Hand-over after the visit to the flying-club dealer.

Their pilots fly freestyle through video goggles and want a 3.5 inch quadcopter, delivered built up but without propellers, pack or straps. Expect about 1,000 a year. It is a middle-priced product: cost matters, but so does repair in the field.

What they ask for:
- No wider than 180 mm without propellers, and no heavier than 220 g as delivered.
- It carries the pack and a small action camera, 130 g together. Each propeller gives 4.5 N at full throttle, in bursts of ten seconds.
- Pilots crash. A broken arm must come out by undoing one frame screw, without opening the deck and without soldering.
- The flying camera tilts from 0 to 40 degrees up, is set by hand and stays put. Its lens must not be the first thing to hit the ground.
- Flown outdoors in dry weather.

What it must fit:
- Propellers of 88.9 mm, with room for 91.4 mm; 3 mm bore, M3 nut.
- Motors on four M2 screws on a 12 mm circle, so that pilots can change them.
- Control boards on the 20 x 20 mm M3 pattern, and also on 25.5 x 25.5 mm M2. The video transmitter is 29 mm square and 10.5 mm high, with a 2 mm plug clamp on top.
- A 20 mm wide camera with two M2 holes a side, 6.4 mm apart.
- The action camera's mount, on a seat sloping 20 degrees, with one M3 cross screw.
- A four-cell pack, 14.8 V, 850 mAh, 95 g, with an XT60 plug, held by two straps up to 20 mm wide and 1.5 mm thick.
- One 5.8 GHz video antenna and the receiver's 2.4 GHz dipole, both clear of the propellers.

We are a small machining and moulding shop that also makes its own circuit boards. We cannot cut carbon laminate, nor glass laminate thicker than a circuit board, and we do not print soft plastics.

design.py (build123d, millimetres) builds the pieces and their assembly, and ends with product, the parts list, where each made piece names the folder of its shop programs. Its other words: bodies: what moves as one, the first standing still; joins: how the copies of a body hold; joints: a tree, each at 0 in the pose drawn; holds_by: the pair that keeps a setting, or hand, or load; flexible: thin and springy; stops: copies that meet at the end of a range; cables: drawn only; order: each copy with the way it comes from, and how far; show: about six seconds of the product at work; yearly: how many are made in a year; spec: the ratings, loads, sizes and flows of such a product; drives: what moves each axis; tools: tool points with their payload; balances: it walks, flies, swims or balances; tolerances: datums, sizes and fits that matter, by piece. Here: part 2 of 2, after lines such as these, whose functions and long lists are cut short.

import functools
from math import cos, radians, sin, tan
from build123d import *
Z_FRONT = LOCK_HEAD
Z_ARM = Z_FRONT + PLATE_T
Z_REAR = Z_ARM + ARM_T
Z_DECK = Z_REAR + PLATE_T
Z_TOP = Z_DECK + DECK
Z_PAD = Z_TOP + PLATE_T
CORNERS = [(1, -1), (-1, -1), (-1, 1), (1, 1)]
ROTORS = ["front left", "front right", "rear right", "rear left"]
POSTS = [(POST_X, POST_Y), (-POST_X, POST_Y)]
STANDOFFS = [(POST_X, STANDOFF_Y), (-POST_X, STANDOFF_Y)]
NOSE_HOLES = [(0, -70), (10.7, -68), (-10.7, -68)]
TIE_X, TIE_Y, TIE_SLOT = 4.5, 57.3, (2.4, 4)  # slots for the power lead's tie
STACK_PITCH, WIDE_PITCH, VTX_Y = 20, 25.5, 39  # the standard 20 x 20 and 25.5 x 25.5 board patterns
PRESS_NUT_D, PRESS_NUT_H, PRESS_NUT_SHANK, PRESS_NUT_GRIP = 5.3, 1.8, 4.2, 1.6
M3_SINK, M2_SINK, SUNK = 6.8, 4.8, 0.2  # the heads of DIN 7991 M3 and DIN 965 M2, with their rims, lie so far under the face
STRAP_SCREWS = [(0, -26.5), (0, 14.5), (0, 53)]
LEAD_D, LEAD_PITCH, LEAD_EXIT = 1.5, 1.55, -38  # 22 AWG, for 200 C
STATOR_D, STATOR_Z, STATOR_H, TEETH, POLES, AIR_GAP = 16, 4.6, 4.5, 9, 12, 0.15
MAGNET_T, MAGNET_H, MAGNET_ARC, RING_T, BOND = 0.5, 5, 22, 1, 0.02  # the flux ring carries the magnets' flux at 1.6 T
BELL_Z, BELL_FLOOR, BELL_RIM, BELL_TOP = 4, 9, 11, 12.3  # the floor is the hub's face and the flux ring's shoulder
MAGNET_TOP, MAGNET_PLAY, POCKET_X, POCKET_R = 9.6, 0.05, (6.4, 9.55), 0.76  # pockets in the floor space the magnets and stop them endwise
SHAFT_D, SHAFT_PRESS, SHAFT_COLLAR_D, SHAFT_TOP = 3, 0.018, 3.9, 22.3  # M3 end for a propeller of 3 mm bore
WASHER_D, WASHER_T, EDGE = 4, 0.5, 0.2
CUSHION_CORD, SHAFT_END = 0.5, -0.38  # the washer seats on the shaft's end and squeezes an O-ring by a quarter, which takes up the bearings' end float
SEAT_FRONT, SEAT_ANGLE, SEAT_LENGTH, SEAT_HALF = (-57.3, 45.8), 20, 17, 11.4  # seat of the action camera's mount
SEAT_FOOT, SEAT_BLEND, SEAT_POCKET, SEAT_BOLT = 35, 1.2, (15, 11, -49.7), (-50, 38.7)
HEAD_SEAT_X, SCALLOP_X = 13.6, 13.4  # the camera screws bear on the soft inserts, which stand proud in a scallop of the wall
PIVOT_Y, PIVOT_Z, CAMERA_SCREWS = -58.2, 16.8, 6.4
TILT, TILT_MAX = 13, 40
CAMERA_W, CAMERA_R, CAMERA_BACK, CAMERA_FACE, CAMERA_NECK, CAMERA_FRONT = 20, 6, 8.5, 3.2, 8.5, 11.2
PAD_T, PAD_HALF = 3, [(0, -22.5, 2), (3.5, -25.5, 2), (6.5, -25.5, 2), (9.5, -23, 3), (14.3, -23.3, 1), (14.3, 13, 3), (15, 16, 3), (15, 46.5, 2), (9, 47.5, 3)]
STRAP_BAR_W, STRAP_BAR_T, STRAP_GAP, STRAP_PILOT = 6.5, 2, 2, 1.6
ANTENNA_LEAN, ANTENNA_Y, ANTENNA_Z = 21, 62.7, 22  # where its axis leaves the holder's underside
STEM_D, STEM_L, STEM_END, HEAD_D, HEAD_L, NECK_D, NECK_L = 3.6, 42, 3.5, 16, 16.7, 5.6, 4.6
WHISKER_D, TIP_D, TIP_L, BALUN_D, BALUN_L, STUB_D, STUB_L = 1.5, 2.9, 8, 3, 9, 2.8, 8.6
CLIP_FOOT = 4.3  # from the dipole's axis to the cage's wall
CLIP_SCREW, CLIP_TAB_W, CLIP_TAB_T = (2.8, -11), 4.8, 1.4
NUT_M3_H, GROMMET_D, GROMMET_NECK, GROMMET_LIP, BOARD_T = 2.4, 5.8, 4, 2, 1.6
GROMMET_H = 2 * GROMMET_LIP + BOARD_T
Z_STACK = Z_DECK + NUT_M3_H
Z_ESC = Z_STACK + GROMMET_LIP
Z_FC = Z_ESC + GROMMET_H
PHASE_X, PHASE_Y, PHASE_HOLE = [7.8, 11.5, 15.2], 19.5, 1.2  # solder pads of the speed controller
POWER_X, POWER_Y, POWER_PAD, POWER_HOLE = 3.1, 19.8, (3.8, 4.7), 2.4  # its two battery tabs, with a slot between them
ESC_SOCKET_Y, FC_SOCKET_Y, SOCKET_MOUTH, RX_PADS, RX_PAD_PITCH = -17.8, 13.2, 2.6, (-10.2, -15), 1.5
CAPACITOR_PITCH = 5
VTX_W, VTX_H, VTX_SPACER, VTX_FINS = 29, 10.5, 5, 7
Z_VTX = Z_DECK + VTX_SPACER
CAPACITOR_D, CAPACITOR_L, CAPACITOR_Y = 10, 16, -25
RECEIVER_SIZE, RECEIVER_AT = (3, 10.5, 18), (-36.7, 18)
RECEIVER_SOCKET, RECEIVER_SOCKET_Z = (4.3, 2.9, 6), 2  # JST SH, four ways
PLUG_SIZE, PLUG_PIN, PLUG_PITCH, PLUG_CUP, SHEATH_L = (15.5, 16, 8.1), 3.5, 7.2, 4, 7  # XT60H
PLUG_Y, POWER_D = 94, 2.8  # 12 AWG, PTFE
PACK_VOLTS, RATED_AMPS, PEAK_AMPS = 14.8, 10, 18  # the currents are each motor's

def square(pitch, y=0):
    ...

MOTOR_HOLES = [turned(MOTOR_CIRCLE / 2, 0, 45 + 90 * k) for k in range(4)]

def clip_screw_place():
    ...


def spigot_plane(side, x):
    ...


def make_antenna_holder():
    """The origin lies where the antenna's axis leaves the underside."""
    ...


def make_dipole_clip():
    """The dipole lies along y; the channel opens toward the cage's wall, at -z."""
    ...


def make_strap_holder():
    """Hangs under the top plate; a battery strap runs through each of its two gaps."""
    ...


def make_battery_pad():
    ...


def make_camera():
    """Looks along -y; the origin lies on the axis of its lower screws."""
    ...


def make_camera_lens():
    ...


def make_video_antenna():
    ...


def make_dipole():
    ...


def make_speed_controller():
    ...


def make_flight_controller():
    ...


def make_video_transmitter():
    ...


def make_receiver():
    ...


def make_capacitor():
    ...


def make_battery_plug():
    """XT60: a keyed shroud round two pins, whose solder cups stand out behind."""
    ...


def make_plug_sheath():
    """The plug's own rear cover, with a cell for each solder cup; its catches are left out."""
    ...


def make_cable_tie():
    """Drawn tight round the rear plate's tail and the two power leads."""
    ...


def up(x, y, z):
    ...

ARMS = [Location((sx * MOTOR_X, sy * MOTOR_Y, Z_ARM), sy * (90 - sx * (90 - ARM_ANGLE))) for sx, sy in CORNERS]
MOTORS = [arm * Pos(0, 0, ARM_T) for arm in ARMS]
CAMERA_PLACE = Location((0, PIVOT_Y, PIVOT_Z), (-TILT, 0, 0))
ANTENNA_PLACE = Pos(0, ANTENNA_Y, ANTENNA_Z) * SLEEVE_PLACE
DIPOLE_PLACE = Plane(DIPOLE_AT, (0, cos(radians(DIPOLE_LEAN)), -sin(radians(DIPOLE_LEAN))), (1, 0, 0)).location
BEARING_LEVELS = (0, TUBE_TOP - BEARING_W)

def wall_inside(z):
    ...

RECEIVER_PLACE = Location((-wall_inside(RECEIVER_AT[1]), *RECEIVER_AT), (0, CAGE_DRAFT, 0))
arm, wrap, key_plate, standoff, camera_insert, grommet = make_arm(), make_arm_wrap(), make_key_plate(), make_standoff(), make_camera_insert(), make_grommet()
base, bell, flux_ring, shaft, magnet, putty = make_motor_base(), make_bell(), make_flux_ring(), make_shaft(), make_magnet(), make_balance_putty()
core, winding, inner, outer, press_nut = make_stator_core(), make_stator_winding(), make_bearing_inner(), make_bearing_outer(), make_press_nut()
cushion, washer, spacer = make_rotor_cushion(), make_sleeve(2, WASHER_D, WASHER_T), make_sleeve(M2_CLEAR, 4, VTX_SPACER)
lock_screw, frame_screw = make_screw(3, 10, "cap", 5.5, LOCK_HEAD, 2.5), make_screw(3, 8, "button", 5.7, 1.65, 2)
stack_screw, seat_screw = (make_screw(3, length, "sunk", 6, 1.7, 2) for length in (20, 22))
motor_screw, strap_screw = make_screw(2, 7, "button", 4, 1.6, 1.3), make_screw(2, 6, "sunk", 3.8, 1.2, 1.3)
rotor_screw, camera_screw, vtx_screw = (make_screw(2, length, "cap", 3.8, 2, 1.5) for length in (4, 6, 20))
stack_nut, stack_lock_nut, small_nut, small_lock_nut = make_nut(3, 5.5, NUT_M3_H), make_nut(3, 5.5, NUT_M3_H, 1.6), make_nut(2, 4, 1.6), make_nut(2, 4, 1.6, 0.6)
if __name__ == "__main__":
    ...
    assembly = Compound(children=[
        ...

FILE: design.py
        Location((SEAT_HALF - SUNK, *SEAT_BOLT), (0, 90, 0)) * seat_screw,  # Seat screw-1
        *[Pos(x, y, Z_DECK) * standoff for x, y in STANDOFFS],  # Standoff
        *[up(x, y, Z_FRONT) * frame_screw for x, y in NOSE_HOLES + POSTS],  # Frame screw
        *[up(x, y, Z_REAR) * frame_screw for x, y in STANDOFFS],  # Frame screw
        *[Pos(x, y, Z_PAD) * frame_screw for x, y in POSTS + STANDOFFS],  # Frame screw
        Pos(0, 0, Z_PAD) * make_battery_pad(),  # Battery pad-1
        Pos(0, 0, Z_TOP - STRAP_BAR_T - STRAP_GAP) * make_strap_holder(),  # Strap holder-1
        *[Pos(x, y, Z_PAD - SUNK) * strap_screw for x, y in STRAP_SCREWS],  # Strap holder screw
        *[place * base for place in MOTORS],  # Motor base
        *[place * up(x, y, 0) * motor_screw for place in ARMS for x, y in MOTOR_HOLES],  # Motor screw
        *[place * Pos(0, 0, STATOR_Z) * core for place in MOTORS],  # Stator core
        *[place * Pos(0, 0, STATOR_Z) * winding for place in MOTORS],  # Stator winding
        *[place * Pos(0, 0, z) * outer for place in MOTORS for z in BEARING_LEVELS],  # Bearing outer ring
        *[place * Pos(0, 0, z) * inner for place in MOTORS for z in BEARING_LEVELS],  # Bearing inner ring
        *[place * bell for place in MOTORS],  # Bell
        *[place * Pos(0, 0, BELL_Z) * flux_ring for place in MOTORS],  # Flux ring
        *[place * Location((0, 0, MAGNET_TOP), 360 / POLES * k - MAGNET_ARC / 2) * magnet for place in MOTORS for k in range(POLES)],  # Magnet
        *[place * Pos(0, 0, BELL_Z) * putty for place in MOTORS],  # Balance putty
        *[place * shaft for place in MOTORS],  # Shaft
        *[place * Pos(0, 0, SHAFT_END / 2) * cushion for place in MOTORS],  # Rotor cushion
        *[place * Pos(0, 0, SHAFT_END - WASHER_T) * washer for place in MOTORS],  # Rotor washer
        *[place * up(0, 0, SHAFT_END - WASHER_T) * rotor_screw for place in MOTORS],  # Rotor screw
        CAMERA_PLACE * make_camera(),  # Camera-1
        CAMERA_PLACE * Location((0, 1 - CAMERA_FRONT, CAMERA_SCREWS / 2), (90, 0, 0)) * make_camera_lens(),  # Camera lens-1
        *[spigot_plane(side, CAMERA_W / 2).location * camera_insert for side in (1, -1)],  # Camera insert
        *[CAMERA_PLACE * Location((side * HEAD_SEAT_X, 0, z), (0, side * 90, 0)) * camera_screw for side in (1, -1) for z in (0, CAMERA_SCREWS)],  # Camera screw
        Pos(0, ANTENNA_Y, ANTENNA_Z) * make_antenna_holder(),  # Antenna holder-1
        ANTENNA_PLACE * make_video_antenna(),  # Video antenna-1
        DIPOLE_PLACE * make_dipole_clip(),  # Dipole clip-1
        DIPOLE_PLACE * make_dipole(),  # Receiver dipole-1
        DIPOLE_PLACE * Pos(*CLIP_SCREW, CLIP_TAB_T - CLIP_FOOT) * camera_screw,  # Clip screw-1
        Location((wall_inside(clip_screw_place()[1]) - 0.02, *clip_screw_place()), (0, -90, 0)) * small_nut,  # Clip nut-1
        RECEIVER_PLACE * make_receiver(),  # Receiver-1
        *[up(x, y, Z_REAR + SUNK) * stack_screw for x, y in square(STACK_PITCH)],  # Stack screw
        *[Pos(x, y, Z_DECK) * stack_nut for x, y in square(STACK_PITCH)],  # Stack nut
        *[Pos(x, y, Z_STACK + level * GROMMET_H) * grommet for level in (0, 1) for x, y in square(STACK_PITCH)],  # Grommet
        Pos(0, 0, Z_ESC) * make_speed_controller(),  # Speed controller-1
        Pos(0, 0, Z_FC) * make_flight_controller(),  # Flight controller-1
        *[Pos(x, y, Z_STACK + 2 * GROMMET_H) * stack_lock_nut for x, y in square(STACK_PITCH)],  # Stack lock nut
        Pos(0, VTX_Y, Z_VTX) * make_video_transmitter(),  # Video transmitter-1
        *[up(x, y, Z_REAR) * vtx_screw for x, y in square(STACK_PITCH, VTX_Y)],  # Transmitter screw
        *[Pos(x, y, Z_DECK) * spacer for x, y in square(STACK_PITCH, VTX_Y)],  # Transmitter spacer
        *[Pos(x, y, Z_VTX + VTX_H) * small_lock_nut for x, y in square(STACK_PITCH, VTX_Y)],  # Transmitter nut
        Location((0, CAPACITOR_Y, Z_ARM + CAPACITOR_D / 2), (90, 0, 0)) * make_capacitor(),  # Capacitor-1
        Pos(0, TIE_Y, Z_REAR) * make_cable_tie(),  # Cable tie-1
        Pos(0, PLUG_Y, 0) * make_battery_plug(),  # Battery plug-1
        Pos(0, PLUG_Y, 0) * make_plug_sheath(),  # Plug sheath-1
    ])


# ---- Product
def copies(name, first, last=None):
    return [f"{name}-{k}" for k in range(first, (last or first) + 1)]


def thread(male, d, pitch, start, end):
    return {"male": male, "d": d, "pitch": pitch, "from": list(start), "to": list(end)}


def patched(kind, d, pitch, length, finish="nickel"):
    return {"bought": f"{kind} M{d} x {length}, 12.9, with thread lock patch", "material": "steel", "finish": finish, "threads": [thread(True, d, pitch, (0, 0, 0), (0, 0, -length))]}


def countersunk(length):
    return {"bought": f"countersunk socket screw DIN 7991 M3 x {length}, 12.9", "material": "steel", "finish": "nickel", "threads": [thread(True, 3, 0.5, (0, 0, -1.7), (0, 0, -length))]}


def rotor_copies(n):
    return [f"Bell-{n}", f"Flux ring-{n}", f"Shaft-{n}", f"Rotor cushion-{n}", f"Rotor washer-{n}", f"Rotor screw-{n}", f"Balance putty-{n}", *copies("Bearing inner ring", 2 * n - 1, 2 * n), *magnets(n)]


def magnets(n):
    return copies("Magnet", POLES * (n - 1) + 1, POLES * n)


def motor_joins(n):
    """Magnets, ring and stator are bonded with epoxy for 150 C. Retaining compound sets the bearings' outer rings, and seals the hub's bare bore round the shaft.
    The inner rings slide on the journal, between the shaft's collar and the cushion. Putty and tape stick by themselves."""
    return [[f"Stator core-{n}", f"Motor base-{n}", "glue"], [f"Shaft-{n}", f"Bell-{n}", "press"], [f"Flux ring-{n}", f"Bell-{n}", "glue"], [f"Arm wrap-{n}", f"Arm-{n}", "glue"],
            *([m, f"Flux ring-{n}", "glue"] for m in magnets(n)), *([b, f"Motor base-{n}", "glue"] for b in copies("Bearing outer ring", 2 * n - 1, 2 * n)),
            [f"Balance putty-{n}", f"Flux ring-{n}", "glue"]]


def put(names, way=None, travel=30, **more):
    return {"put": [names] if isinstance(names, str) else names, **({"from": list(way), "travel": travel} if way else {}), **more}


ABOVE, BELOW, LEFT, RIGHT = (0, 0, 1), (0, 0, -1), (1, 0, 0), (-1, 0, 0)


def motor_steps(n):
    lower, upper = ([f"Bearing outer ring-{k}", f"Bearing inner ring-{k}"] for k in (2 * n - 1, 2 * n))
    rotor = [put(f"Bell-{n}"), put(f"Shaft-{n}", BELOW), put(f"Flux ring-{n}", BELOW), put(magnets(n), BELOW),
             put(f"Balance putty-{n}", BELOW)]  # once the epoxy has cured, the rotor is spun on a balancer and puttied to ISO 21940 G6.3, 0.01 g mm
    motor = [put(f"Motor base-{n}"), put(lower, BELOW), put(upper, ABOVE), put([f"Stator core-{n}", f"Stator winding-{n}"], ABOVE),
             {"group": f"rotor {n}", "steps": rotor}, put(f"@rotor {n}", ABOVE), put(f"Rotor cushion-{n}", BELOW), put(f"Rotor washer-{n}", BELOW), put(f"Rotor screw-{n}", BELOW)]
    return [{"group": f"motor {n}", "steps": motor}, put(f"@motor {n}", ABOVE), put(copies("Motor screw", 4 * n - 3, 4 * n), BELOW)]


def board_steps(name, first, *wired):
    """What hangs on the board by its leads is soldered to it on the bench."""
    return {"group": name, "steps": [put(f"{name}-1"), put(copies("Grommet", first, first + 3), ABOVE, 10), *(put(unit, BELOW) for unit in wired)]}


def cable(d, colour, *points):
    """Points are (place, direction), on the frame unless a body is named before them."""
    return {"d": d, "finish": f"{colour} rubber", "through": [[p[0] if len(p) == 3 else "frame", list(p[-2]), list(p[-1])] for p in points]}


def on(place, point, way):
    return (place * Pos(*point)).position, (place * Pos(*way)).position - place.position


def phase_leads():
    """They run in over the rear plate, side by side, and rise to the pads under the speed controller's edge."""
    low = Z_DECK + LEAD_D / 2 + 0.1
    for place, (sx, sy) in zip(MOTORS, CORNERS):
        for k, pad in enumerate(PHASE_X):
            out = 1 - k  # the outermost lead runs on, past the cage's post, to the innermost pad
            v, z = out * LEAD_PITCH * sx * sy, LEAD_D / 2 + 0.08
            past_post = [((sx * 14, sy * 21.2, low), (-sx, -0.3 * sy, 0))] if out > 0 else []
            yield cable(LEAD_D, "black", on(place, (-5.9, v, STATOR_Z - 1), (-0.6, 0, -1)), on(place, (-10.8, v, z), (-1, 0, 0)), on(place, (LEAD_EXIT, v, z), (-1, 0, 0)),
                        on(place, (LEAD_EXIT - 7, v, 3.1), (-1, 0, 0.1)), ((sx * 22, sy * (21.8 + out * (LEAD_PITCH + 0.1)), low), (-sx, 0, 0)), *past_post,
                        ((sx * pad, sy * PHASE_Y, Z_ESC - 0.3), (-sx, 0, 0.7)))


def power_leads():
    """The pack's leads are soldered flat along the undersides of their tabs, and run straight back under the transmitter."""
    low, middle = Z_DECK + POWER_D / 2 + 0.05, PLUG_SIZE[2] / 2
    for side, colour in ((1, "red"), (-1, "black")):
        x, tied, cup = side * POWER_X, side * (POWER_D / 2 + 0.1), side * PLUG_PITCH / 2
        yield cable(POWER_D, colour, *((at, (0, 1, 0)) for at in ((x, POWER_Y - 1, Z_ESC - POWER_D / 2), (x, 26, Z_ESC - POWER_D / 2), (tied, 50, low), (tied, 63, low),
                                                                  (cup, PLUG_Y - SHEATH_L - 1, middle), (cup, PLUG_Y - PLUG_CUP, middle))))
        x = side * CAPACITOR_PITCH / 2
        yield cable(0.8, colour, ((x, -PHASE_Y, Z_ESC - 0.4), (0, -1, -1)), ((x, CAPACITOR_Y, Z_ARM + CAPACITOR_D / 2), (0, -1, -0.6)))


def signal_leads():
    esc, fc, vtx = Z_ESC + BOARD_T + 1.5, Z_FC + BOARD_T + 1.5, Z_VTX + VTX_H
    for k, colour in enumerate(["red", "black", "white", "white", "white", "white", "yellow", "blue"]):  # supply, four throttle signals, current, spare
        x, y = k - 3.5, ESC_SOCKET_Y - SOCKET_MOUTH - 2.5
        yield cable(0.7, colour, ((x, ESC_SOCKET_Y, esc), (0, -1, 0)), ((x, y, esc), (0, -1, 0)), ((x, y - (fc - esc) / 2, (esc + fc) / 2), ABOVE),
                    ((x, y, fc), (0, 1, 0)), ((x, -FC_SOCKET_Y, fc), (0, 1, 0)))
    # The transmitter's harness hangs in a loop: slack to mate its plugs, and to let the flight controller float
    mouth, face = FC_SOCKET_Y + SOCKET_MOUTH, VTX_Y - VTX_W / 2
    bend = (face - mouth) / 4
    for k, colour in enumerate(["red", "black", "white", "grey", "brown", "yellow"]):  # from pin 1, at +x: 9 V, ground, display link, signal ground, control link
        x, level = 2.5 - k, vtx - 2.6
        yield cable(0.7, colour, ((x, FC_SOCKET_Y, fc), (0, 1, 0)), ((x, mouth, fc), (0, 1, 0)), ((x, mouth + bend, fc - bend), BELOW), ((x, mouth + 2 * bend, level - 2 * bend), (0, 1, 0)),
                    ((x, face - bend, level - bend), ABOVE), ((x, face, level), (0, 1, 0)), ((x, face + 1, level), (0, 1, 0)))
    # The receiver's pigtail is soldered to the flight controller from above, and plugged in before the nose goes on; its slack lies in a loop behind the camera
    for k, colour in enumerate(["red", "black", "white", "yellow"]):  # 5 V, ground and a serial link
        x, z = RX_PADS[0] + RX_PAD_PITCH * (1.5 - k), RECEIVER_SOCKET_Z + k - 1.5
        level = RECEIVER_AT[1] + z
        yield cable(0.6, colour, ((x, RX_PADS[1], Z_FC + BOARD_T), (0, -1, 1)), ((x / 2 - 3.3, -20, level + 4.4), (0.6, -1, -0.3)), ((-6, -28, level), (0, -1, 0)), ((-2, -32, level), LEFT),
                    ((3.5, -32, level), LEFT), ((7.7, -36.2, level), (0, -1, 0)), ((3.5, -40.4, level), RIGHT),
                    on(RECEIVER_PLACE, (RECEIVER_SIZE[0] + RECEIVER_SOCKET[0], 0, z), RIGHT))
    yield cable(1.1, "grey", on(DIPOLE_PLACE, (0, 0, -STUB_L), (0, 0, -1)), on(DIPOLE_PLACE, (0, 0, -STUB_L - 3), (0, 0, -1)), on(RECEIVER_PLACE, (RECEIVER_SIZE[0], 0, 7), RIGHT))
    # The video antenna's lead lies in a loop under the holder: slack to mate its plug, and to let the stem slip in a crash
    socket = (0, VTX_Y + VTX_W / 2 + 0.8, Z_VTX + 2)
    yield cable(1.1, "black", (socket, (0, 1, 0)), ((4, 60.5, 17.5), (1, 1, -0.1)), ((7.6, 67, 16.4), (0, 1, -0.1)), ((3.8, 70.8, 15.8), RIGHT), ((0, 67, 15.5), (0, -1, 0)),
                on(ANTENNA_PLACE, (0, 0, -1), ABOVE), on(ANTENNA_PLACE, (0, 0, STEM_END), ABOVE))
    yield cable(1.6, "black", ((-4.5, VTX_Y - VTX_W / 2 + 0.75, vtx + 1), (0, -1, 0)), ((-5, 14, 27.3), (0, -1, 0)), ((-5, -17, 27.3), (0, -1, 0)),
                ((3.5, -34, 26.8), (0.25, -1, -0.2)),  # a loop of slack for the tilt
                ("camera", *on(CAMERA_PLACE, (0, CAMERA_BACK, CAMERA_SCREWS), (0, -1, 0))))


CARBON = {"material": "phenolic laminate", "finish": "#34363c plastic"}
TPU = {"material": "TPU", "finish": "#1b1c20 plastic"}
BEARING = {"bought": "ball bearing MR63ZZ 3 x 6 x 2.5", "material": "bearing steel", "finish": "steel"}
STATOR = {"bought": "wound brushless motor stator 1604.5, 9 teeth, 3650 KV, 16.8 V 18 A, 22 AWG leads"}
CAMERA = {"bought": "digital FPV camera 20 x 20, fed through its coaxial cable"}
PLUG = {"bought": "XT60H battery plug with sheath, for 12 AWG, 30 A for hours, 60 A for a minute", "material": "PA6"}
TORQUE_PER_AMP, FULL_SPEED = 0.0026, 3650 * PACK_VOLTS * 6
FULL_THRUST = 4.5  # N from each propeller

product = {
    "name": "3.5 inch freestyle FPV quadcopter",
    "yearly": 1000,
    "pieces": {
        "Front plate": {"folder": "front_plate", **CARBON},
        "Rear plate": {"folder": "rear_plate", **CARBON},
        "Top plate": {"folder": "top_plate", **CARBON},
        "Arm": {"folder": "arm", **CARBON},
        "Key plate": {"folder": "key_plate", **CARBON},
        "Key spring": {"folder": "key_spring", "material": "foam", "finish": "#f0605c plastic"},
        "Nose cage": {"folder": "nose_cage", "material": "PA6", "finish": "#c6c8d2 plastic"},
        "Standoff": {"folder": "standoff", "material": "aluminium 7075-T6", "finish": "black anodised"},
        "Battery pad": {"folder": "battery_pad", "material": "rubber", "finish": "#3a3d46 plastic"},  # a tacky, self-adhesive elastomer
        "Strap holder": {"folder": "strap_holder", **TPU},
        "Camera insert": {"folder": "camera_insert", **TPU},
        "Antenna holder": {"folder": "antenna_holder", **TPU},
        "Dipole clip": {"folder": "dipole_clip", **TPU},
        "Motor base": {"folder": "motor_base", "material": "aluminium 7075-T6", "finish": "silver anodised"},
        "Bell": {"folder": "bell", "material": "aluminium 7075-T6", "finish": "silver anodised"},
        "Flux ring": {"folder": "flux_ring", "material": "mild steel S235", "finish": "zinc steel"},
        "Shaft": {"folder": "shaft", "material": "stainless steel 420", "finish": "stainless steel"},
        "Speed controller": {"folder": "speed_controller", "material": "FR4", "finish": "black"},
        "Flight controller": {"folder": "flight_controller", "material": "FR4", "finish": "black"},
        "Stator core": {**STATOR, "material": "silicon steel", "finish": "dark grey paint", "grams": 2.5},
        "Stator winding": {**STATOR, "material": "copper", "finish": "copper", "grams": 1.7},
        "Magnet": {"bought": "arc magnet N52H 3.3 x 5 x 0.5", "material": "NdFeB", "finish": "nickel", "grams": 0.06},
        "Balance putty": {"bought": "two-part epoxy balancing putty for rotors", "material": "epoxy", "finish": "#3f7fbf plastic", "grams": 0.01},
        "Bearing outer ring": {**BEARING, "grams": 0.18},
        "Bearing inner ring": {**BEARING, "grams": 0.09},
        "Rotor cushion": {"bought": "ORING 3x0.5"},
        "Rotor washer": {"bought": "shim ring 2 x 4 x 0.5, DIN 988", "material": "steel", "finish": "steel"},
        "Rotor screw": patched("socket cap screw", 2, 0.4, 4, "blackened steel"),

        "Motor screw": patched("button head socket screw", 2, 0.4, 7),
        "Arm wrap": {"bought": "adhesive cloth harness tape 9 mm", "material": "fabric", "finish": "#26272b fabric", "grams": 0.4},
        # Lock, frame and stack screws are set with medium thread locker.
        "Lock screw": {"bought": "ISO4762 M3x10", "finish": "nickel"},
        "Frame screw": {"bought": "ISO7380 M3x8", "finish": "nickel"},
        "Press nut": {"bought": "knurled press nut M3 for laminates", "material": "stainless steel", "finish": "stainless steel",
                      "threads": [thread(False, 3, 0.5, (0, 0, PRESS_NUT_H), (0, 0, -PRESS_NUT_GRIP))]},
        "Cage insert": {"bought": "INSERT M3x6"},
        "Seat insert": {"bought": "INSERT M3x4"},
        "Seat screw": countersunk(22),
        "Strap holder screw": {"bought": "countersunk thread-forming screw M2 x 6", "material": "steel", "finish": "nickel", "threads": [thread(True, 2, -0.4, (0, 0, -1.2), (0, 0, -6))]},
        "Camera": {**CAMERA, "material": "aluminium", "finish": "#17171b plastic", "grams": 7.5,
                   "threads": [thread(False, 2, 0.4, (side * CAMERA_W / 2, 0, z), (side * (CAMERA_W / 2 - 3.5), 0, z)) for side in (1, -1) for z in (0, CAMERA_SCREWS)]},
        "Camera lens": {**CAMERA, "material": "glass", "finish": "#05080a paint", "grams": 0.8},
        "Camera screw": patched("socket cap screw", 2, 0.4, 6),
        "Clip screw": patched("socket cap screw", 2, 0.4, 6, "blackened steel"),
        "Clip nut": {"bought": "ISO4032 M2"},
        "Video antenna": {"bought": "5.8 GHz video antenna with U.FL lead", "material": "ABS", "finish": "#2e2f36 plastic", "grams": 3},
        "Receiver dipole": {"bought": "2.4 GHz T dipole antenna with U.FL lead", "material": "PVC", "finish": "#101012 plastic", "grams": 1},
        "Receiver": {"bought": "2.4 GHz control receiver 5 V 0.5 W in heat-shrink, with a four-way socket", "material": "FR4", "finish": "#20242c plastic", "grams": 0.8},
        "Video transmitter": {"bought": "digital video transmitter 5.8 GHz, 9 V 6 W, 20 x 20 pattern", "material": "aluminium", "finish": "dark grey paint", "grams": 20},
        "Transmitter screw": {"bought": "ISO4762 M2x20", "finish": "nickel"},
        "Transmitter spacer": {"bought": "nylon spacer sleeve 2.2 x 4 x 5", "material": "PA6", "finish": "black plastic"},
        "Transmitter nut": {"bought": "ISO10511 M2"},
        "Stack screw": countersunk(20),
        "Stack nut": {"bought": "ISO4032 M3"},
        "Stack lock nut": {"bought": "ISO10511 M3"},
        "Grommet": {"bought": "silicone damping grommet M3 for a 4 mm hole", "material": "silicone", "finish": "#5aa7d8 plastic"},
        "Capacitor": {"bought": "low-ESR electrolytic capacitor 470 uF 35 V, 10 x 16", "material": "aluminium", "finish": "black plastic", "grams": 2},
        "Cable tie": {"bought": "cable tie 2.5 x 100, nylon, 80 N", "material": "PA6", "finish": "black plastic", "grams": 0.1, "flexible": True},
        "Battery plug": {**PLUG, "finish": "#e8b818 plastic", "grams": 3.5},
        "Plug sheath": {**PLUG, "finish": "grey plastic", "grams": 0.6},
    },
    "bodies": {"frame": ["Front plate-1"], **{f"{name} rotor": rotor_copies(n) for n, name in enumerate(ROTORS, 1)},
               "camera": ["Camera-1", "Camera lens-1", *copies("Camera screw", 1, 4)]},
    "joins": [*(join for n in range(1, 5) for join in motor_joins(n)),
              *([nut, "Rear plate-1", "press"] for nut in copies("Press nut", 1, 5)),
              # the inserts are pushed in hot, and the nylon sets round their knurls
              *([insert, "Nose cage-1", "press"] for insert in copies("Cage insert", 1, 7) + ["Seat insert-1"]),
              *([insert, "Nose cage-1", "press"] for insert in copies("Camera insert", 1, 2)), ["Dipole clip-1", "Nose cage-1", "snap"],
              *(["Antenna holder-1", piece, "press"] for piece in ("Standoff-1", "Standoff-2", "Video antenna-1")),
              # pad, receiver and capacitor are stuck on with double-sided adhesive film, whose thickness is left out
              ["Battery pad-1", "Top plate-1", "glue"], ["Receiver-1", "Nose cage-1", "glue"], ["Capacitor-1", "Front plate-1", "glue"], ["Cable tie-1", "Rear plate-1", "tie"]],
    "joints": [*({"name": name, "type": "hinge", "on": "frame", "moves": f"{name} rotor", "at": place.position, "axis": [0, 0, sx * sy]} for name, place, (sx, sy) in zip(ROTORS, MOTORS, CORNERS)),
               {"name": "camera tilt", "type": "hinge", "on": "frame", "moves": "camera", "at": [0, PIVOT_Y, PIVOT_Z], "axis": [-1, 0, 0], "range": [-TILT, TILT_MAX - TILT],
                "holds_by": ["Camera insert-1", "Camera-1"]}],
    "stops": [{"joint": "camera tilt", "at": at, "between": ["Camera screw-2", "Camera insert-1"]} for at in (-TILT, TILT_MAX - TILT)],
    # The speed is that of the bare motor; a propeller loads it down to about two thirds.
    "drives": [{"joint": name, "by": [f"Stator core-{n}", f"Flux ring-{n}"], "rated": TORQUE_PER_AMP * RATED_AMPS, "peak": TORQUE_PER_AMP * PEAK_AMPS, "speed": FULL_SPEED, "brake": False}
               for n, name in enumerate(ROTORS, 1)],
    "tools": [{"on": "Battery pad-1", "at": [0, 10, Z_PAD + PAD_T], "payload_kg": 0.13}],  # the pack on the pad and an action camera on the seat, as one load
    "balances": True,
    # The shaft's press fit in the bell, H6/s5, holds it against the torque of the propeller's lock nut.
    "tolerances": {"Bell": {"features": [{"at": [SHAFT_D / 2, 0, (BELL_FLOOR + BELL_TOP) / 2], "size": "H6"}]},
                   "Shaft": {"features": [{"at": [(SHAFT_D + SHAFT_PRESS) / 2, 0, (BELL_FLOOR + BELL_TOP) / 2], "size": "h5"}]}},
    # Rails: pack, 4S 850 mAh, 14.8 V (16.8 V full), 40 A rated and 72 A peak: XT60 plug and 12 AWG leads to the speed controller, the capacitor across them.
    #        The pack is empty after 77 s at 40 A, which heats the plug 0.6 times as much as its 60 A for a minute; a punch of 72 A for 10 s, a quarter as much.
    #        The speed controller loses about 10 W at 40 A and needs the air of flight through the open deck; in still air it bears that for seconds only.
    #        The motors' rail has no fuse, as on all such craft: the flight controller reads shunt and voltage, and warns at 14 V.
    #        9 V 0.1 A for the gates and 3.3 V 0.15 A for the four processors: regulators on the speed controller.
    #        9 V 1 A, 5 V 1 A and 3.3 V 0.3 A: regulators on the flight controller, fed through a 1.5 A fuse and the eight-way harness.
    # Motors 1 to 4: a gate driver and a bridge of six N-channel switches each on the speed controller, 10 A rated and 18 A peak, three 22 AWG leads
    #        under the arm's tape; back EMF is their only sensor.
    # Transmitter: 9 V and serial links, six-way harness; camera and video antenna: its two coaxial cables.
    # Receiver: 5 V and a serial link, four-way pigtail; dipole: its coaxial cable. Gyro, voltage and current are read on the boards.
    # There is no stop button: the radio's disarm switch or loss of link stops the motors, and the plug isolates the pack.
    "cables": [*phase_leads(), *power_leads(), *signal_leads()],
    "order": [
        # The front plate stands on the lock screws, which pilot every layer; they are turned into the press nuts when the rear deck is on.
        put("Front plate-1"), put(copies("Lock screw", 1, 5), BELOW), put("Key plate-1", ABOVE), put(copies("Arm", 1, 4), ABOVE), put("Key spring-1", ABOVE), put("Key plate-2", ABOVE),
        {"group": "rear deck", "steps": [put("Rear plate-1"), put(copies("Press nut", 1, 5), ABOVE), put(copies("Stack screw", 1, 4), BELOW), put(copies("Stack nut", 1, 4), ABOVE)]},
        put("@rear deck", ABOVE), *(step for n in range(1, 5) for step in motor_steps(n)),
        board_steps("Speed controller", 1, "Capacitor-1", ["Battery plug-1", "Plug sheath-1"]), put("@Speed controller", ABOVE), put("Cable tie-1", in_place="tied"),
        # The motors' leads are pushed up into their pads' holes at the board's open edges, soldered from above, and then taped down.
        *(put(wrap, in_place="wound") for wrap in copies("Arm wrap", 1, 4)),
        board_steps("Flight controller", 5), put("@Flight controller", ABOVE), put(copies("Stack lock nut", 1, 4), ABOVE),
        put(copies("Transmitter screw", 1, 4), BELOW), put(copies("Transmitter spacer", 1, 4), ABOVE), put("Video transmitter-1", ABOVE), put(copies("Transmitter nut", 1, 4), ABOVE),
        put(copies("Standoff", 1, 2), ABOVE), put(copies("Frame screw", 6, 7), BELOW), put("Antenna holder-1", ABOVE), put("Video antenna-1", on(ANTENNA_PLACE, (0, 0, 0), ABOVE)[1]),
        {"group": "nose", "steps": [
            put("Nose cage-1"), put(copies("Cage insert", 1, 5), BELOW), put(copies("Cage insert", 6, 7), ABOVE), put("Seat insert-1", RIGHT), put("Seat screw-1", LEFT),
            {"group": "dipole", "steps": [put("Dipole clip-1"), put("Receiver dipole-1", RIGHT)]}, put("@dipole", LEFT), put("Clip nut-1", path=[[-3, 0, 0], [0, 0, -20]]), put("Clip screw-1", LEFT),
            put("Receiver-1", BELOW),
            put("Camera insert-1", path=[[-3, 0, 0], [0, 3, 0], [0, 0, -30]]), put("Camera insert-2", path=[[3, 0, 0], [0, 3, 0], [0, 0, -30]]),
            put(["Camera-1", "Camera lens-1"], path=[[0, 5.5, -1], [0, 0, -35]]), put(copies("Camera screw", 1, 2), LEFT), put(copies("Camera screw", 3, 4), RIGHT)]},
        put("@nose", ABOVE, 30), put(copies("Frame screw", 1, 5), BELOW),
        {"group": "top deck", "steps": [put("Top plate-1"), put("Strap holder-1", BELOW), put(copies("Strap holder screw", 1, 3), ABOVE), put("Battery pad-1", ABOVE)]},
        put("@top deck", ABOVE, 60), put(copies("Frame screw", 8, 11), ABOVE)],
    "show": [{"move": {"camera tilt": TILT_MAX - TILT}, "seconds": 0.8}, {"move": {"camera tilt": -TILT}, "seconds": 0.8}, {"move": {"camera tilt": 0}, "seconds": 0.5},
             {"move": {name: 360 for name in ROTORS}, "seconds": 1.4}, {"move": {name: 2520 for name in ROTORS}, "seconds": 2.5, "steady": True}],
    "spec": {"grams": 190, "volts": PACK_VOLTS, "loads": [{"on": f"Bell-{n}", "newtons": FULL_THRUST, "way": list(ABOVE)} for n in range(1, 5)],
             "mates": [["Arm-1", "PCD 12"], ["Rear plate-1", "holes 20"], ["Rear plate-1", "holes 25.5"], ["Shaft-1", "M3"]]},
}
